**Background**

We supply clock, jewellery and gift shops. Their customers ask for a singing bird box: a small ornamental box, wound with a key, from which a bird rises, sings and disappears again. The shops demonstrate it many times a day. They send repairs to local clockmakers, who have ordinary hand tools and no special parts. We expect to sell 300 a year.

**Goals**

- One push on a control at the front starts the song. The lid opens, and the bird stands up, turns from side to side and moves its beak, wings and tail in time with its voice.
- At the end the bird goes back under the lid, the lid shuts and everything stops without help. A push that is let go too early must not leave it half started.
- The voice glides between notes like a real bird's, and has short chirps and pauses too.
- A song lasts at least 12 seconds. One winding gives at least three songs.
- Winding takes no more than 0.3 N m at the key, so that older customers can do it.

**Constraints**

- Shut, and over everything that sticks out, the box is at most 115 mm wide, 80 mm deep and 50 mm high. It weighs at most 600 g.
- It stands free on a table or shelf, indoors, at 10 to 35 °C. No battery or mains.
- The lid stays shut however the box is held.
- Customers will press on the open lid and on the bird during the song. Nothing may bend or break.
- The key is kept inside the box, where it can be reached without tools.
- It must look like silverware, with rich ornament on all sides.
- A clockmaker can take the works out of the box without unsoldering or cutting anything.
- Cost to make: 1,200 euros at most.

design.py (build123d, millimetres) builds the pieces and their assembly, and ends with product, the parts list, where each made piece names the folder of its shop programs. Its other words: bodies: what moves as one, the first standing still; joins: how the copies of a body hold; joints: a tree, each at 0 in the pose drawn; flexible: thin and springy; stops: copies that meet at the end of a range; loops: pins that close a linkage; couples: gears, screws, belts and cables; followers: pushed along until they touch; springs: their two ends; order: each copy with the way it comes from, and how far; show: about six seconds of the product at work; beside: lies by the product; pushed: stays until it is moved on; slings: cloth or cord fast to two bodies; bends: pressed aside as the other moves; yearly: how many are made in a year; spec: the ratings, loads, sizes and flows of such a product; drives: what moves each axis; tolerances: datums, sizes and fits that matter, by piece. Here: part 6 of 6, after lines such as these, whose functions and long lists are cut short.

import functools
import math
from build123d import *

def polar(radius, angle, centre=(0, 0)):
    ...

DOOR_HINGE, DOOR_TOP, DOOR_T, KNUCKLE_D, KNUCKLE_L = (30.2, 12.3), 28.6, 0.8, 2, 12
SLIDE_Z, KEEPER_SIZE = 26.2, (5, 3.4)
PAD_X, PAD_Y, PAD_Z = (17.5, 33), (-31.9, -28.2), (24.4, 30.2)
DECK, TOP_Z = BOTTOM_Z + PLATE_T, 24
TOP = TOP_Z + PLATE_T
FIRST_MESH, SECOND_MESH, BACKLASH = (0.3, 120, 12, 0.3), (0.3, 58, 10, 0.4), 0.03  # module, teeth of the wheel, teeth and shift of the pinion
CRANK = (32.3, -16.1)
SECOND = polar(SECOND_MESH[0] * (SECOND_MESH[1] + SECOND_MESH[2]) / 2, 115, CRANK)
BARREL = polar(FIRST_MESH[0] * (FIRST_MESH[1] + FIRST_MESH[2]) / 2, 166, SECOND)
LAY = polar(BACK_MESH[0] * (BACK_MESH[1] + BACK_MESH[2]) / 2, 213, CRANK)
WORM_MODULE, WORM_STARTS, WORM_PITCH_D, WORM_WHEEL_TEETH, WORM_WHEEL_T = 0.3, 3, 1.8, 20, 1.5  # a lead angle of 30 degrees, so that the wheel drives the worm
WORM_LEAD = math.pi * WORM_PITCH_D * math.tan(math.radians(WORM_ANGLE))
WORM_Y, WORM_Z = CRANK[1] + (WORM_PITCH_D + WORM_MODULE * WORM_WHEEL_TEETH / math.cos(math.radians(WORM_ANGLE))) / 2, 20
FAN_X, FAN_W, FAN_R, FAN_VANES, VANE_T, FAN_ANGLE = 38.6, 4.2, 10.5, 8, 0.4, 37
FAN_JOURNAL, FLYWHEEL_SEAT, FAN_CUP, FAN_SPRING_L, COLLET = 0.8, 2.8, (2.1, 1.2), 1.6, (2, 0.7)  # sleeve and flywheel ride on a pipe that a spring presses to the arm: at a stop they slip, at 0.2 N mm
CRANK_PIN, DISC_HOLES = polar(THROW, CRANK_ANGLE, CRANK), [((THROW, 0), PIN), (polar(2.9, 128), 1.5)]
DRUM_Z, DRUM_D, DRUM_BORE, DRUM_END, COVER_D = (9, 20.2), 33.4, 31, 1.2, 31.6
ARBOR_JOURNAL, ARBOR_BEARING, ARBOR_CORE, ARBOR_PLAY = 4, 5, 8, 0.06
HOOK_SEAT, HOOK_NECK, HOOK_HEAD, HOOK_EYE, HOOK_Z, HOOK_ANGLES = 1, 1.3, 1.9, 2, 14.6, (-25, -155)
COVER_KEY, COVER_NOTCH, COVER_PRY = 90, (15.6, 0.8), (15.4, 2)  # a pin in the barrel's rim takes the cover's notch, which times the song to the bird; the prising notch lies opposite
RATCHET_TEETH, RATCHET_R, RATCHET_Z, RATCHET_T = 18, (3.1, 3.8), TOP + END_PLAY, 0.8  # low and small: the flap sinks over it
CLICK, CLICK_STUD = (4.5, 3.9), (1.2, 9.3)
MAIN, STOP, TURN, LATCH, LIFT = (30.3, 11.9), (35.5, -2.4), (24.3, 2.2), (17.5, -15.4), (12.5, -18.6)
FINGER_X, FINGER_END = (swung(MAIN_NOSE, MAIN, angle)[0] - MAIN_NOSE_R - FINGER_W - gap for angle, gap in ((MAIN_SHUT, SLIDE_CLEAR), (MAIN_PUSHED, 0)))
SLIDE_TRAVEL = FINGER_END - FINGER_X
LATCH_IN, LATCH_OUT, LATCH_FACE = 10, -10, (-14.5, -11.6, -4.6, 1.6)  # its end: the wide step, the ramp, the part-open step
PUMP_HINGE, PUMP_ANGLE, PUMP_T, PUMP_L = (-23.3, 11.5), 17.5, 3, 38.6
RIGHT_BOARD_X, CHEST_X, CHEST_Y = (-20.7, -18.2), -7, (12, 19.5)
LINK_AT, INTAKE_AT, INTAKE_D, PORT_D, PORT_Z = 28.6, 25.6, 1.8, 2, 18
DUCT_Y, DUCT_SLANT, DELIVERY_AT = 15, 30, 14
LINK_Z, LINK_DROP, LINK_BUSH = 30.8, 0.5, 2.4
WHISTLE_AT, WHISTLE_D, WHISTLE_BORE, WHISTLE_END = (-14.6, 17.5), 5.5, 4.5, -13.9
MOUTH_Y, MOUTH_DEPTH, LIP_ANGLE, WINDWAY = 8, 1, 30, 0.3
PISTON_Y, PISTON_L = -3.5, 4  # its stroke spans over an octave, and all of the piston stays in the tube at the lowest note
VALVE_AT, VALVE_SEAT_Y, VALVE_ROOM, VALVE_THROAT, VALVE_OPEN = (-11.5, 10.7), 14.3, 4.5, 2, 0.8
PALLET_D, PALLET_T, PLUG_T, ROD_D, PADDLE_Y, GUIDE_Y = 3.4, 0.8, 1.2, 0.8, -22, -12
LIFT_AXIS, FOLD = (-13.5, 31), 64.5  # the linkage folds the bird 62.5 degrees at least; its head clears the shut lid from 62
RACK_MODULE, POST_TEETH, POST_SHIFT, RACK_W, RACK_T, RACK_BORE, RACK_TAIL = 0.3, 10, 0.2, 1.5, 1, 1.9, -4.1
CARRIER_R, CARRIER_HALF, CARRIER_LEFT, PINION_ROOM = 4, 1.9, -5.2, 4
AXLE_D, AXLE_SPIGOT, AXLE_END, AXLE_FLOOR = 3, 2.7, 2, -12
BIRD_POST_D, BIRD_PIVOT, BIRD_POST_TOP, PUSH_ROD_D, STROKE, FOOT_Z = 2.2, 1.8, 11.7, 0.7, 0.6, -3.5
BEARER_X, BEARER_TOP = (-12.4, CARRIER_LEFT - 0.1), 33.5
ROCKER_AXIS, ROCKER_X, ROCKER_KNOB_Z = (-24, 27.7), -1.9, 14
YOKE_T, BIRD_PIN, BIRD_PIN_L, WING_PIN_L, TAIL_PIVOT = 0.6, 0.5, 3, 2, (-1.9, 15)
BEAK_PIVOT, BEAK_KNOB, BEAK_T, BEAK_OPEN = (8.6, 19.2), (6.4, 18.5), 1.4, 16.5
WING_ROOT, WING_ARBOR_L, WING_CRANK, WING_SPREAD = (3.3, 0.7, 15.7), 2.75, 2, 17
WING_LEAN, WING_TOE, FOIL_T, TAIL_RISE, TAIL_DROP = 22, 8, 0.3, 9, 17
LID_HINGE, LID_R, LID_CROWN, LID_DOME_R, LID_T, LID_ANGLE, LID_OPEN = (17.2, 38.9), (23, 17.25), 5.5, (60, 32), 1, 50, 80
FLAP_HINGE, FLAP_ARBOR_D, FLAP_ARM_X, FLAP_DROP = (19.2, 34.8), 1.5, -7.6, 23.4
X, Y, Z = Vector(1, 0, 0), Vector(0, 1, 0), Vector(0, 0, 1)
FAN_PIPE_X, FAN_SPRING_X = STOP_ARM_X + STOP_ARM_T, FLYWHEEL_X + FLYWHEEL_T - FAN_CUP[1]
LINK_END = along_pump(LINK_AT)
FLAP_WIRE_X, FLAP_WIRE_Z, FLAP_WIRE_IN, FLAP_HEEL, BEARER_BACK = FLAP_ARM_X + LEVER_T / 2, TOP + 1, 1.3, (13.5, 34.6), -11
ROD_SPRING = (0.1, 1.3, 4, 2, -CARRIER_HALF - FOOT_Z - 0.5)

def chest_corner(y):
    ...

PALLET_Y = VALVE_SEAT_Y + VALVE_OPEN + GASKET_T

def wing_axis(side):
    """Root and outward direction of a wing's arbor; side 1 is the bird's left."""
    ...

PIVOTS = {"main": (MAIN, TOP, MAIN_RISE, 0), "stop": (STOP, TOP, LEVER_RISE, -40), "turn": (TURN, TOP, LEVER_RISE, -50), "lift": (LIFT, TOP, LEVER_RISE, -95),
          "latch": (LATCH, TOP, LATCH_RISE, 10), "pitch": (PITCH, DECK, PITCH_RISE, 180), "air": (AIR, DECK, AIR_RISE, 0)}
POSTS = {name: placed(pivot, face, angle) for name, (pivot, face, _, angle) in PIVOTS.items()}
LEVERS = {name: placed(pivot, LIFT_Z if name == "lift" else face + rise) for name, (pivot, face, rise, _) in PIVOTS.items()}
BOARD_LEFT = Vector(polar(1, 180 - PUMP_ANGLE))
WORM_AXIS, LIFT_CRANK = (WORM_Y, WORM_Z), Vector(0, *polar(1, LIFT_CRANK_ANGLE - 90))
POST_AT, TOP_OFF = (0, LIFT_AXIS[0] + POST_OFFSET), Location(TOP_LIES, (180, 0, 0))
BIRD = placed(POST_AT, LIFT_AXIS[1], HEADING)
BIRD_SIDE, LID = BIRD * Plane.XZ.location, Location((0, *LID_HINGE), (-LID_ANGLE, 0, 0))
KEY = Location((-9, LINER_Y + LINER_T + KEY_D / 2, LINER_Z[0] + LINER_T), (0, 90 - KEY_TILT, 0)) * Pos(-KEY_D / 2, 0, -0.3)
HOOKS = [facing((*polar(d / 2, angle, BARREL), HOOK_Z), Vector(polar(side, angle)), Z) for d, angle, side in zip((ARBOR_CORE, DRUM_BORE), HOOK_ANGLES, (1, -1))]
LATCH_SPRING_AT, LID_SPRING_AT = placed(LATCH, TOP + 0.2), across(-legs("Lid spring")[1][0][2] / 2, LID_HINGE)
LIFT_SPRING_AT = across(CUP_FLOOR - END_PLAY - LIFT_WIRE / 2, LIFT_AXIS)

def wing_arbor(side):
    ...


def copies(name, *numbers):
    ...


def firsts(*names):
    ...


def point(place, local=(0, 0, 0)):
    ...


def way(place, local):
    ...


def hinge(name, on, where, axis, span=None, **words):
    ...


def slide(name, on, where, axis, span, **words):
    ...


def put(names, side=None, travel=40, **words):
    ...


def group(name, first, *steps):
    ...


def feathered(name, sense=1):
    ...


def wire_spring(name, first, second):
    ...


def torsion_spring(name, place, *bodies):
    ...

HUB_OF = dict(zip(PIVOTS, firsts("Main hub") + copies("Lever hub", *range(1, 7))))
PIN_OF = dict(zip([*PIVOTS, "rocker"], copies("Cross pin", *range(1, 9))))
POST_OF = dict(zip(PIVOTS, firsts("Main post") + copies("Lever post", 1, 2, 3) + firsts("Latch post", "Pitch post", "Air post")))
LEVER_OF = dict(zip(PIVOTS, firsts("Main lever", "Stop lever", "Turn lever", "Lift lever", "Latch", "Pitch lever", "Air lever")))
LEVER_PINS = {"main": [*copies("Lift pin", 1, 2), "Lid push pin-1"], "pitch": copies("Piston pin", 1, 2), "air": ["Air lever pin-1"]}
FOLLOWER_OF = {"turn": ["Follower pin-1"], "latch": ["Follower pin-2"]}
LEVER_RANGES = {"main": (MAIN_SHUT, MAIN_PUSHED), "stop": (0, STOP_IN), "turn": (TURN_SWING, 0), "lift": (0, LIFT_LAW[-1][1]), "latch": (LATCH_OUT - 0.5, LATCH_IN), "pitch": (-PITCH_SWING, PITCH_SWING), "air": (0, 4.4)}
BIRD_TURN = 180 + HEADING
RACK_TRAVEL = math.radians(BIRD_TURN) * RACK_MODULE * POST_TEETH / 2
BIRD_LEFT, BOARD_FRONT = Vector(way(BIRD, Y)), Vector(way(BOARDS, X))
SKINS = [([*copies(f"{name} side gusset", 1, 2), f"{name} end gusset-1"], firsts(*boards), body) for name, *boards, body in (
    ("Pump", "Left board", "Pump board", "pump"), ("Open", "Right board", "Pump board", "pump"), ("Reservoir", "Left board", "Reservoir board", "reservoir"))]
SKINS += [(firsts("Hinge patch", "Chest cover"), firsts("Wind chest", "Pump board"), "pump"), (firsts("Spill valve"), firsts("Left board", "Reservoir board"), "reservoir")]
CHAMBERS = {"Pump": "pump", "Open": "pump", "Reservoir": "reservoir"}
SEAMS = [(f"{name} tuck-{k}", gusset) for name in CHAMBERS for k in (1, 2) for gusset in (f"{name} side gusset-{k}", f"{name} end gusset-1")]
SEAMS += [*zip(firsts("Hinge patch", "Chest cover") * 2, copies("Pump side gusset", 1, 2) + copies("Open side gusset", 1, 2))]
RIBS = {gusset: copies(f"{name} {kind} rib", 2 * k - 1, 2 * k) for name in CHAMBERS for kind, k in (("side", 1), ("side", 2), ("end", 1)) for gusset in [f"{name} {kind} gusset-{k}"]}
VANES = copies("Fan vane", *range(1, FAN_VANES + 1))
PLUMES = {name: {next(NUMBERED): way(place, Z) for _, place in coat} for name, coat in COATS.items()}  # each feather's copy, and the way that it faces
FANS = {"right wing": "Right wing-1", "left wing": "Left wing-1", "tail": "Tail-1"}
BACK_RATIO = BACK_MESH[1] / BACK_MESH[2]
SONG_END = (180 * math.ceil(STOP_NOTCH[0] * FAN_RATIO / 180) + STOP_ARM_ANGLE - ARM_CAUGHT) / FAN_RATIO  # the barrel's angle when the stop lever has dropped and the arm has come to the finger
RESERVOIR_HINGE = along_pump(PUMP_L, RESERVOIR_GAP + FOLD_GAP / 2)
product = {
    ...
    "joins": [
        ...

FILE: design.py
        *[[a, b, "press"] for a, b in [
            firsts("Lid pin", "Lid post"), firsts("Short pin", "Slide stem"), ("Short pin-2", "Crank pin-1"), ("Spring hook-1", "Barrel arbor-1"),
            ("Spring hook-2", "Barrel-1"), firsts("Barrel cover", "Barrel"), firsts("Arbor pin", "Barrel arbor"), firsts("Second wheel", "Second pinion"), firsts("Worm wheel", "Worm pinion"),
            firsts("Back wheel", "Crank pinion"), ("Back wheel-2", "Lay pinion-1"), firsts("Stop arm", "Worm"), firsts("Fan collet", "Worm"), *[(pin, "Main lever-1") for pin in copies("Lift pin", 1, 2)],
            firsts("Crank disc", "Crank pinion"), firsts("Worm collar", "Worm"), firsts("Flywheel", "Fan pipe"), firsts("Whistle plug", "Whistle"), firsts("Lift crank pin", "Carrier axle"),
            firsts("Lift crank pin", "Lift crank hub"), firsts("Cover pin", "Barrel"), ("Short pin-3", "Flap arbor-1"),
            *zip(copies("Steady pin", *range(1, 7)), firsts("Worm bracket", "Worm bracket", "Carrier bracket", "Carrier bracket", "Lid post", "Lid post")),
            firsts("Rocker post", "Rocker block"), (PIN_OF["rocker"], "Rocker post-1"), *[(PIN_OF[name], POST_OF[name]) for name in PIVOTS],
            *[(POST_OF[name], "Top plate-1" if PIVOTS[name][1] == TOP else "Bottom plate-1") for name in PIVOTS], *[(stud, "Top plate-1") for stud in firsts("Click stud", "Click spring stud", "Main spring stud", "Grille post")],
            *[(stud, "Bottom plate-1") for stud in firsts("Song spring stud", "Valve guide") + copies("Pillar", 1, 2, 3)], *zip(copies("Pillar pin", 1, 2, 3), copies("Pillar", 1, 2, 3))]],
        *[[a, b, "glue"] for a, b in [
            firsts("Left board", "Wind chest"), firsts("Right board", "Wind chest"), firsts("Pump hinge", "Wind chest"), firsts("Pump hinge", "Pump board"), firsts("Reservoir hinge", "Left board"),
            firsts("Reservoir hinge", "Reservoir board"), firsts("Valve plug", "Wind chest"), firsts("Valve pad", "Valve pallet"), firsts("Right shell", "Bird post"), firsts("Left shell", "Bird post"),
            firsts("Left shell", "Right shell"), firsts("Upper beak", "Right shell"), ("Eye-1", "Right shell-1"), ("Eye-2", "Left shell-1"), *[(pin, "Right shell-1") for pin in copies("Bird pin", 1, 2)],
            firsts("Tail", "Tail lever"), *zip(copies("Wing arbor", 1, 2), copies("Wing bush", 1, 2)), *SEAMS, *[(card, gusset) for gusset, pair in RIBS.items() for card in pair],
            *[(feather, f"{side} shell-1") for name, side in (("right side", "Right"), ("left side", "Left"), ("spine", "Right")) for feather in PLUMES[name]],
            *[pair for name, frame in FANS.items() for pair in zip(PLUMES[name], [frame, *PLUMES[name]])],
            *zip(copies("Flap valve", 1, 2, 3, 4), firsts("Pump board", "Pump board", "Left board", "Left board")),
            *[(skin, board) for skins, boards, _ in SKINS for skin in skins for board in boards]]]],

    "joints": [
        slide("slide", "frame", (FINGER_X, PAD_Y[0], SLIDE_Z), X, (0, SLIDE_TRAVEL), holds_by="hand"),
        hinge("door", "frame", (0, *DOOR_HINGE), -X, (0, 138), holds_by=firsts("Door spring", "Door hook")),
        slide("key", "frame", point(KEY), Y, (0, 28), loose=True, after={"door": 90}),
        hinge("arbor", "frame", (*BARREL, DECK), Z, holds_by=firsts("Click", "Ratchet")),  # it winds one way only, and as far as the spring lets it
        hinge("click", "frame", (*CLICK, RATCHET_Z), Z, (-10, 0)),
        hinge("barrel", "frame", (*BARREL, HOOK_Z), Z, after={"slide": SLIDE_TRAVEL}),
        hinge("second", "frame", (*SECOND, HOOK_Z), Z),
        hinge("crank", "frame", (*CRANK, HOOK_Z), Z),
        hinge("lay", "frame", (*LAY, HOOK_Z), Z),
        hinge("worm wheel", "frame", (*CRANK, WORM_Z), Z),
        hinge("worm", "frame", (CRANK[0], *WORM_AXIS), X),  # between two songs the stop arm rests on the stop lever's finger and holds the train
        hinge("fan", "worm", (FAN_X, *WORM_AXIS), X, holds_by=firsts("Fan pipe", "Stop arm")),
        hinge("pump", "frame", (*PUMP_HINGE, PORT_Z), Z, (-0.5, 15), flexes="Pump hinge-1"),
        hinge("link", "pump", (*LINK_END, LINK_Z), Z, (-20, 5)),
        hinge("reservoir", "frame", (*RESERVOIR_HINGE, PORT_Z), Z, (0, 5.5), flexes="Reservoir hinge-1", holds_by="load"),
        *[hinge(name, "frame", point(LEVERS[name]), Z, LEVER_RANGES[name]) for name in PIVOTS],
        slide("piston", "frame", (WHISTLE_AT[0], PISTON_Y, WHISTLE_AT[1]), Y, (-6.2, 6.2)),
        slide("valve", "frame", (VALVE_AT[0], GUIDE_Y, VALVE_AT[1]), Y, (-VALVE_OPEN, 0)),
        hinge("rocker", "frame", (ROCKER_X, *ROCKER_AXIS), X, (-6.5, 0)),
        hinge("carrier", "frame", (BEARER_X[1], *LIFT_AXIS), X, (-FOLD, 0)),
        slide("rack", "carrier", (0, *LIFT_AXIS), X, (-RACK_TRAVEL, 0)),
        hinge("bird", "carrier", (*POST_AT, LIFT_AXIS[1]), Z, (-BIRD_TURN, 0)),
        slide("rod", "bird", (*POST_AT, LIFT_AXIS[1]), Z, (-STROKE, 0)),
        hinge("beak", "bird", point(BIRD_SIDE, (*BEAK_PIVOT, 0)), way(BIRD_SIDE, Z), (0, BEAK_OPEN)),
        hinge("tail", "bird", point(BIRD_SIDE, (*TAIL_PIVOT, 0)), way(BIRD_SIDE, Z), (0, TAIL_DROP)),
        *[hinge(name, "bird", point(BIRD, tuple(wing_axis(side)[0])), way(BIRD, wing_axis(side)[1] * side), (-WING_SPREAD, 0)) for name, side in (("right wing", -1), ("left wing", 1))],
        hinge("flap", "frame", (FLAP_WIRE_X, *FLAP_HINGE), X, (0, FLAP_DROP)),
        hinge("lid", "frame", (0, *LID_HINGE), -X, (-LID_ANGLE, LID_OPEN - LID_ANGLE))],
    "stops": [
        {"joint": "slide", "at": 0, "between": firsts("Slide stem", "Case wall")}, {"joint": "slide", "at": SLIDE_TRAVEL, "between": firsts("Slide stem", "Case wall")},
        {"joint": "door", "at": 0, "between": firsts("Key door", "Case wall")}, {"joint": "lid", "at": -LID_ANGLE, "between": firsts("Lid", "Grille")},
        {"joint": "lid", "at": LID_OPEN - LID_ANGLE, "between": firsts("Lid knuckle", "Lid post")},
        {"joint": "rod", "at": -STROKE, "between": firsts("Yoke", "Bird post")}, {"joint": "valve", "at": -VALVE_OPEN, "between": firsts("Valve pad", "Wind chest")},
        {"joint": "flap", "at": 0, "between": firsts("Flap arm", "Grille")}, {"joint": "carrier", "at": 0, "between": firsts("Carrier", "Upright stop")}],
    "loops": [
        {"between": ["link", "crank"], "at": [*CRANK_PIN, LINK_Z], "axis": [0, 0, 1]}],
    "couples": [
        {"follows": "second", "drive": "barrel", "ratio": -FIRST_MESH[1] / FIRST_MESH[2], "between": firsts("Second pinion", "Barrel")},
        {"follows": "crank", "drive": "second", "ratio": -SECOND_MESH[1] / SECOND_MESH[2], "between": firsts("Crank pinion", "Second wheel")},
        {"follows": "lay", "drive": "crank", "ratio": -BACK_RATIO, "between": firsts("Lay pinion", "Back wheel")},
        {"follows": "worm wheel", "drive": "lay", "ratio": -BACK_RATIO, "between": ["Worm pinion-1", "Back wheel-2"]},
        {"follows": "worm", "drive": "worm wheel", "ratio": -WORM_WHEEL_TEETH / WORM_STARTS, "between": firsts("Worm", "Worm wheel")},
        {"follows": "bird", "drive": "rack", "ratio": BIRD_TURN / RACK_TRAVEL, "between": firsts("Bird post", "Rack")}],
    # The latch's pin runs in a groove. The lift lever's tail and the piston's collar each run between two pins: they are driven both ways
    "followers": [{"joint": "latch", "between": ["Follower pin-2", "Control cam-1"], "pushed": True}] + [{"joint": joint, "between": between, "toward": toward} for joint, toward, *between in [
        ("click", 1, "Click-1", "Ratchet-1"), ("main", -1, "Main lever-1", "Latch-1", "Slide stem-1"), ("stop", 1, "Stop lever-1", "Main lever-1", "Stop cam-1"),
        ("lift", 1, "Lift lever-1", "Lift pin-1"), ("carrier", 1, "Lift crank pin-1", "Lift lever-1"), ("lid", 1, "Lid arm-1", "Lid push pin-1"),
        ("turn", 1, "Follower pin-1", "Turning cam-1"), ("rack", 1, "Rack-1", "Turn lever-1"), ("pitch", 1, "Pitch lever-1", "Pitch cam-1"), ("piston", -1, "Piston collar-1", "Piston pin-1"), ("air", 1, "Air lever-1", "Air cam-1"),
        ("valve", -1, "Valve rod-1", "Air lever-1"), ("rocker", -1, "Rocker-1", "Air lever pin-1"), ("rod", -1, "Push rod foot-1", "Rocker pin-1"), ("beak", -1, "Lower beak-1", "Yoke-1"),
        ("tail", 1, "Tail lever-1", "Yoke-1"), ("right wing", -1, "Wing arbor-1", "Wing pin-1"), ("left wing", -1, "Wing arbor-2", "Wing pin-1"),
        ("flap", -1, "Flap-1", "Right shell-1", "Right wing-1", "Bird post-1", "Eye-1", *PLUMES["right wing"])]],
    "slings": [[skin, "frame", body] for skins, _, body in SKINS for skin in skins] + [[corner, "frame", body] for name, body in CHAMBERS.items() for corner in copies(f"{name} tuck", 1, 2)],
    "bends": [firsts("Door spring", "Door hook")],
    "springs": [
        {"copy": "Mainspring-1", "from": ["arbor", [*polar(ARBOR_CORE / 2, HOOK_ANGLES[0], BARREL), HOOK_Z]], "to": ["barrel", [*polar(DRUM_BORE / 2, HOOK_ANGLES[1], BARREL), HOOK_Z]]},
        wire_spring("Main spring", "main", "frame"), *[wire_spring(f"{name.title()} spring", "frame", name) for name in ("stop", "turn", "click", "pitch", "air", "reservoir", "flap")],
        torsion_spring("Latch spring", LATCH_SPRING_AT, "latch", "frame"), torsion_spring("Lid spring", LID_SPRING_AT, "main", "lid"), torsion_spring("Lift spring", LIFT_SPRING_AT, "carrier", "lift"),
        {"copy": "Fan spring-1", "from": ["fan", [FAN_SPRING_X, *WORM_AXIS]], "to": ["worm", [FAN_SPRING_X + FAN_SPRING_L, *WORM_AXIS]]},
        {"copy": "Valve spring-1", "from": ["valve", [VALVE_AT[0], PALLET_Y + PALLET_T, VALVE_AT[1]]], "to": ["frame", [VALVE_AT[0], CHEST_Y[1] - PLUG_T, VALVE_AT[1]]]},
        {"copy": "Rack spring-1", "from": ["carrier", [AXLE_FLOOR, *LIFT_AXIS]], "to": ["rack", [RACK_TAIL, *LIFT_AXIS]]},
        {"copy": "Push rod spring-1", "from": ["rod", [*POST_AT, LIFT_AXIS[1] - CARRIER_HALF - ROD_SPRING[-1]]], "to": ["bird", [*POST_AT, LIFT_AXIS[1] - CARRIER_HALF]]}],
    "drives": [{"joint": "barrel", "by": firsts("Mainspring", "Barrel"), "rated": 0.18, "peak": 0.24, "speed": 24}],
    "tolerances": {"together": [[bracket, "Top plate"] for bracket in ("Worm bracket", "Carrier bracket", "Lid post")]},  # the steady pins' holes are reamed through both, once the bracket is set
    "beside": ["Case top-1", *copies("Top post", 1, 2), *copies("Top screw", 1, 2)],
    # The case with floor, liner and door, the top, lid, flap, slide and wings are soldered bare, then pickled, polished and plated or painted as groups
    "order": [
        group("key", "Key pipe-1", put("Key bow-1", way(KEY, Z), 10)),
        group("door", "Door knuckle-2", put("Key door-1", Z), put("Door hook-1", -Y), put("Door pin-1", X), put("Door knuckle-1", -X), put("Door knuckle-3", X)),
        group("slide", "Slide figure-1", put("Slide stem-1", Y, 10)),
        group("arbor", "Barrel arbor-1", put("Spring hook-1", way(HOOKS[0], Z), 5)),
        group("barrel", "Barrel-1", put("Spring hook-2", way(HOOKS[1], Z), 5), put("Cover pin-1", Vector(polar(1, COVER_KEY)), 5), put("@arbor", -Z), put("Mainspring-1", in_place="wound"), put("Barrel cover-1", -Z),
              *[put(cam, -Z) for cam in firsts("Air cam", "Cam spacer", "Pitch cam")], put(copies("Lower cam screw", 1, 2), -Z), *[put(cam, Z) for cam in firsts("Stop cam", "Turning cam", "Control cam")],
              put(copies("Upper cam screw", 1, 2), Z)),
        group("second", "Second pinion-1", put("Second wheel-1", -Z)),
        group("crank", "Crank pinion-1", put("Back wheel-1", Z)),
        group("lay", "Lay pinion-1", put("Back wheel-2", Z)),
        group("worm wheel", "Worm pinion-1", put("Worm wheel-1", Z)),
        group("disc", "Crank disc-1", put("Crank pin-1", Z)),
        group("main hub", "Main hub-1", put("Main spring-1", -X, 10)),
        *[group(name, LEVER_OF[name], put("@main hub" if name == "main" else HUB_OF[name], -Z if name == "lift" else Z), *[put(pin, Z) for pin in LEVER_PINS.get(name, [])],
                *[put(pin, -Z) for pin in FOLLOWER_OF.get(name, [])]) for name in PIVOTS],
        group("governor", "Worm bracket-1", put(copies("Steady pin", 1, 2), Z), put("End plate-1", -X), put("Fine screw-1", -X)),
        group("worm", "Worm-1", put("Worm collar-1", X)),
        group("fan", "Fan pipe-1", put("Flywheel-1", -X), put("Fan sleeve-1", -X), put(VANES, -X)),
        group("lid post", "Lid post-1", put(copies("Steady pin", 5, 6), -Z)),
        group("stop spring", "Stop spring foot-1", put("Stop spring-1", Z)),
        group("turn spring", "Turn spring foot-1", put("Turn spring-1", Z)),
        group("piston", "Piston-1", put("Piston rod-1", -Y), put("Piston collar-1", -Y)),
        group("whistle", "Whistle-1", put("Whistle plug-1", Y), put("Whistle flange-1", Y), put("Piston rail-1", X), put("@piston", -Y)),
        group("valve", "Valve rod-1", put("Valve pallet-1", Y), put("Valve pad-1", -Y, 50)),
        group("pump", "Pump board-1", put("Flap valve-1", BOARD_LEFT), put("Flap valve-2", -BOARD_LEFT), put("Pump hinge-1", Z)),
        *[group(gusset, gusset, *[put(card, in_side) for card in pair]) for (gusset, pair), in_side in zip(RIBS.items(), (Z, -Z, -BOARD_FRONT, Z, -Z, Y, Z, -Z, BOARD_FRONT))],
        *[group(f"{name} skin", f"@{name} end gusset-1", put(f"{name} tuck-1", -Z), put(f"{name} tuck-2", Z), put(copies(f"@{name} side gusset", 1, 2), hinge_way, 15))
          for name, hinge_way in (("Pump", -BOARD_FRONT), ("Reservoir", BOARD_FRONT))],
        group("bellows", "Wind chest-1", put("@pump", Z), put("@Pump skin", BOARD_LEFT), put("Left board-1", BOARD_LEFT), put(copies("Flap valve", 3, 4), BOARD_LEFT), put("@Reservoir skin", BOARD_LEFT),
              put("Spill valve-1", BOARD_LEFT), put("Reservoir board-1", BOARD_LEFT), put("Reservoir hinge-1", BOARD_FRONT), put("Right board-1", Z), put("@Open end gusset-1", -Y),
              put("@Open side gusset-1", -Z), put("@Open side gusset-2", Z), put("Open tuck-1", -Z), put("Open tuck-2", Z), put("Hinge patch-1", -Z), put("Chest cover-1", Z),
              put("Whistle gasket-1", -Y), put("@whistle", -Y, 60), put(copies("Board screw", 2, 3), -Y, 60)),
        group("rocker", "Rocker-1", put("Rocker sleeve-1", X), put("Rocker pin-1", X)),
        group("block", "Rocker block-1", put("Rocker post-1", X), put("@rocker", X), put(PIN_OF["rocker"], -Y)),
        group("rod", "Push rod-1", put("Push rod foot-1", -Z), put("Push rod spring-1", Z)),
        group("bracket", "Carrier bracket-1", put("Flap spring-1", Y), put("Upright stop-1", -Y), put(copies("Steady pin", 3, 4), -Z)),
        group("carrier", "Carrier-1", put("Carrier axle-1", -X), put("Rack spring-1", X), put("Rack-1", X), put("Bird post-1", Z), put("Carrier collar-1", Z), put(copies("Fine screw", 3, 4), Z),
              put("@rod", -Z), put("@bracket", -X), put("Lift crank hub-1", -X), put("Lift crank pin-1", LIFT_CRANK, 10), put("Lift spring-1", -X)),
        group("top", "Top plate-1", put([*copies("Lever post", 1, 2, 3), *firsts("Main post", "Latch post", "Main spring stud", "Click spring stud", "Grille post")], Z), put("Click-1", Z), put("Click stud-1", Z),
              put("Click spring-1", -Y), put("@governor", -Z), put("Long screw-1", -Z), put("@block", Z), put("Short screw-3", Z),
              put("@stop", Z, turn={"at": [*STOP, TOP], "axis": [0, 0, 1], "angle": -115}), put("@main", Z), put("@lid post", Z), put("Screw-2", -Z),
              put("Latch spring-1", Z), put("@latch", Z), put("@lift", Z), put(PIN_OF["latch"], way(POSTS["latch"], X), 30), put(PIN_OF["lift"], way(POSTS["lift"], X), 30),
              put(["@stop spring", "@turn spring"], Z), put(copies("Short screw", 1, 2), Z), put("@turn", Z), put("@carrier", Z), put("Screw-1", -Z),
              *[put(PIN_OF[name], way(POSTS[name], X), 30) for name in ("main", "turn", "stop")]),
        group("flap", "Flap-1", put("Flap arm-1", -Z), put("Flap arbor-1", X)),
        group("lid", "Lid-1", put(firsts("Lid arm", "Lid knuckle"), way(LID, -Z))),
        group("case top", "Case top-1", put(copies("Top post", 1, 2), Z), put(copies("Top screw", 1, 2), Z)),
        *[group(name, f"{name.capitalize()}-1", put(f"Wing bush-{k}", way(wing_arbor(side), -Z), 10), *feathered(name, -side)) for k, name, side in ((1, "right wing", -1), (2, "left wing", 1))],
        group("yoke", "Yoke-1", put("Wing pin-1", BIRD_LEFT)),
        group("tail", "Tail lever-1", put("Tail-1", Z), *feathered("tail")),
        group("right side", "Right shell-1", put("Eye-1", -BIRD_LEFT), *feathered("right side"), put("Wing arbor-1", way(wing_arbor(-1), -Z), 10), put("@right wing", way(wing_arbor(-1), Z), 10),
              put(copies("Bird pin", 1, 2), BIRD_LEFT), put("@tail", BIRD_LEFT), put("Lower beak-1", BIRD_LEFT), put("Upper beak-1", BIRD_LEFT)),
        group("left side", "Left shell-1", put("Eye-2", BIRD_LEFT), *feathered("left side"), put("Wing arbor-2", way(wing_arbor(1), -Z), 10), put("@left wing", way(wing_arbor(1), Z), 10)),
        group("movement", "Bottom plate-1", put([*copies("Pillar", 1, 2, 3), *firsts("Pitch post", "Air post", "Song spring stud", "Valve guide")], Z), put(firsts("Pitch spring", "Air spring"), -X, 10),
              put("@pitch", Z), put(PIN_OF["pitch"], -X, 20), put("@air", Z), put(PIN_OF["air"], X, 8), put("@second", Z), put("@crank", Z), put("@lay", Z), put("@worm wheel", Z), put("@barrel", Z),
              put("Reservoir spring-1", -Y, 10),
              put("@bellows", Z), put(copies("Chest screw", 1, 2), -Z), put("@valve", Y, 50), put("Valve spring-1", Y), put("Valve plug-1", Y), put("@top", Z),
              put("Pillar pin-1", -Y), put(copies("Pillar pin", 2, 3), Y), put("@worm", X, 25, lead=-WORM_LEAD, at=[0, *WORM_AXIS]), put("Worm bearing-1", X), put("Fine screw-2", X),
              put("Stop arm-1", X), put("@fan", X), put("Fan spring-1", X), put("Fan collet-1", X), put("Ratchet-1", Z), put("Arbor pin-1", path=[[4.5, 0, 0], [0, 0, 30]]), put("@disc", Z), put("Bellows link-1", Z), put("Link bush-1", Z), put("Board screw-1", Z), put("Short pin-2", -Y),
              put("@flap", path=[[-6.5, 0, 0], [0, 0, 30]]), put("Short pin-3", Y), put("Grille-1", Z), put(copies("Grille screw", 1, 2, 3), Z), put("@yoke", Z),
              put("@right side", -BIRD_LEFT), put("@left side", BIRD_LEFT), *feathered("spine"), put("Lid spring-1", Z), put("@lid", Z), put("Lid pin-1", X)),
        put("Case wall-1"), put("Door spring-1", -Y, 10), put("Key liner-1", path=[[0, -9, 0], [0, 0, 30]]), put("Case floor-1", -Z), put("@key", Y), put("@door", Y), put("@movement", Z, 60),
        put(copies("Case screw", 1, 2, 3), -Z), put("Slide keeper-1", Z), put("@slide", -Y), put("Short pin-1", Z), put("@case top", Z)],
    "show": [{"move": {"barrel": SONG_END, "reservoir": 5}, "seconds": 1.5, "steady": True}, {"move": {"slide": SLIDE_TRAVEL}, "seconds": 1.2}, {"move": {"latch": LATCH_IN}, "seconds": 0.1},
             {"move": {"slide": 0, "barrel": 55}, "seconds": 0.4, "steady": True}, {"move": {"barrel": 360, "reservoir": 0}, "seconds": 6, "steady": True}],
    "spec": {"size": [100, 70, None], "grams": 513,
             "flows": [{"of": "air", "bar": 0.008, "in": [chest_corner(DUCT_Y)[0] + 1, DUCT_Y, VALVE_AT[1]], "out": [WHISTLE_AT[0], MOUTH_Y + 0.5, WHISTLE_AT[1] + (WHISTLE_BORE - WINDWAY) / 2],
                        "open": {"valve": 0}, "shut": {"valve": -VALVE_OPEN}, "bore": WINDWAY}]},
}
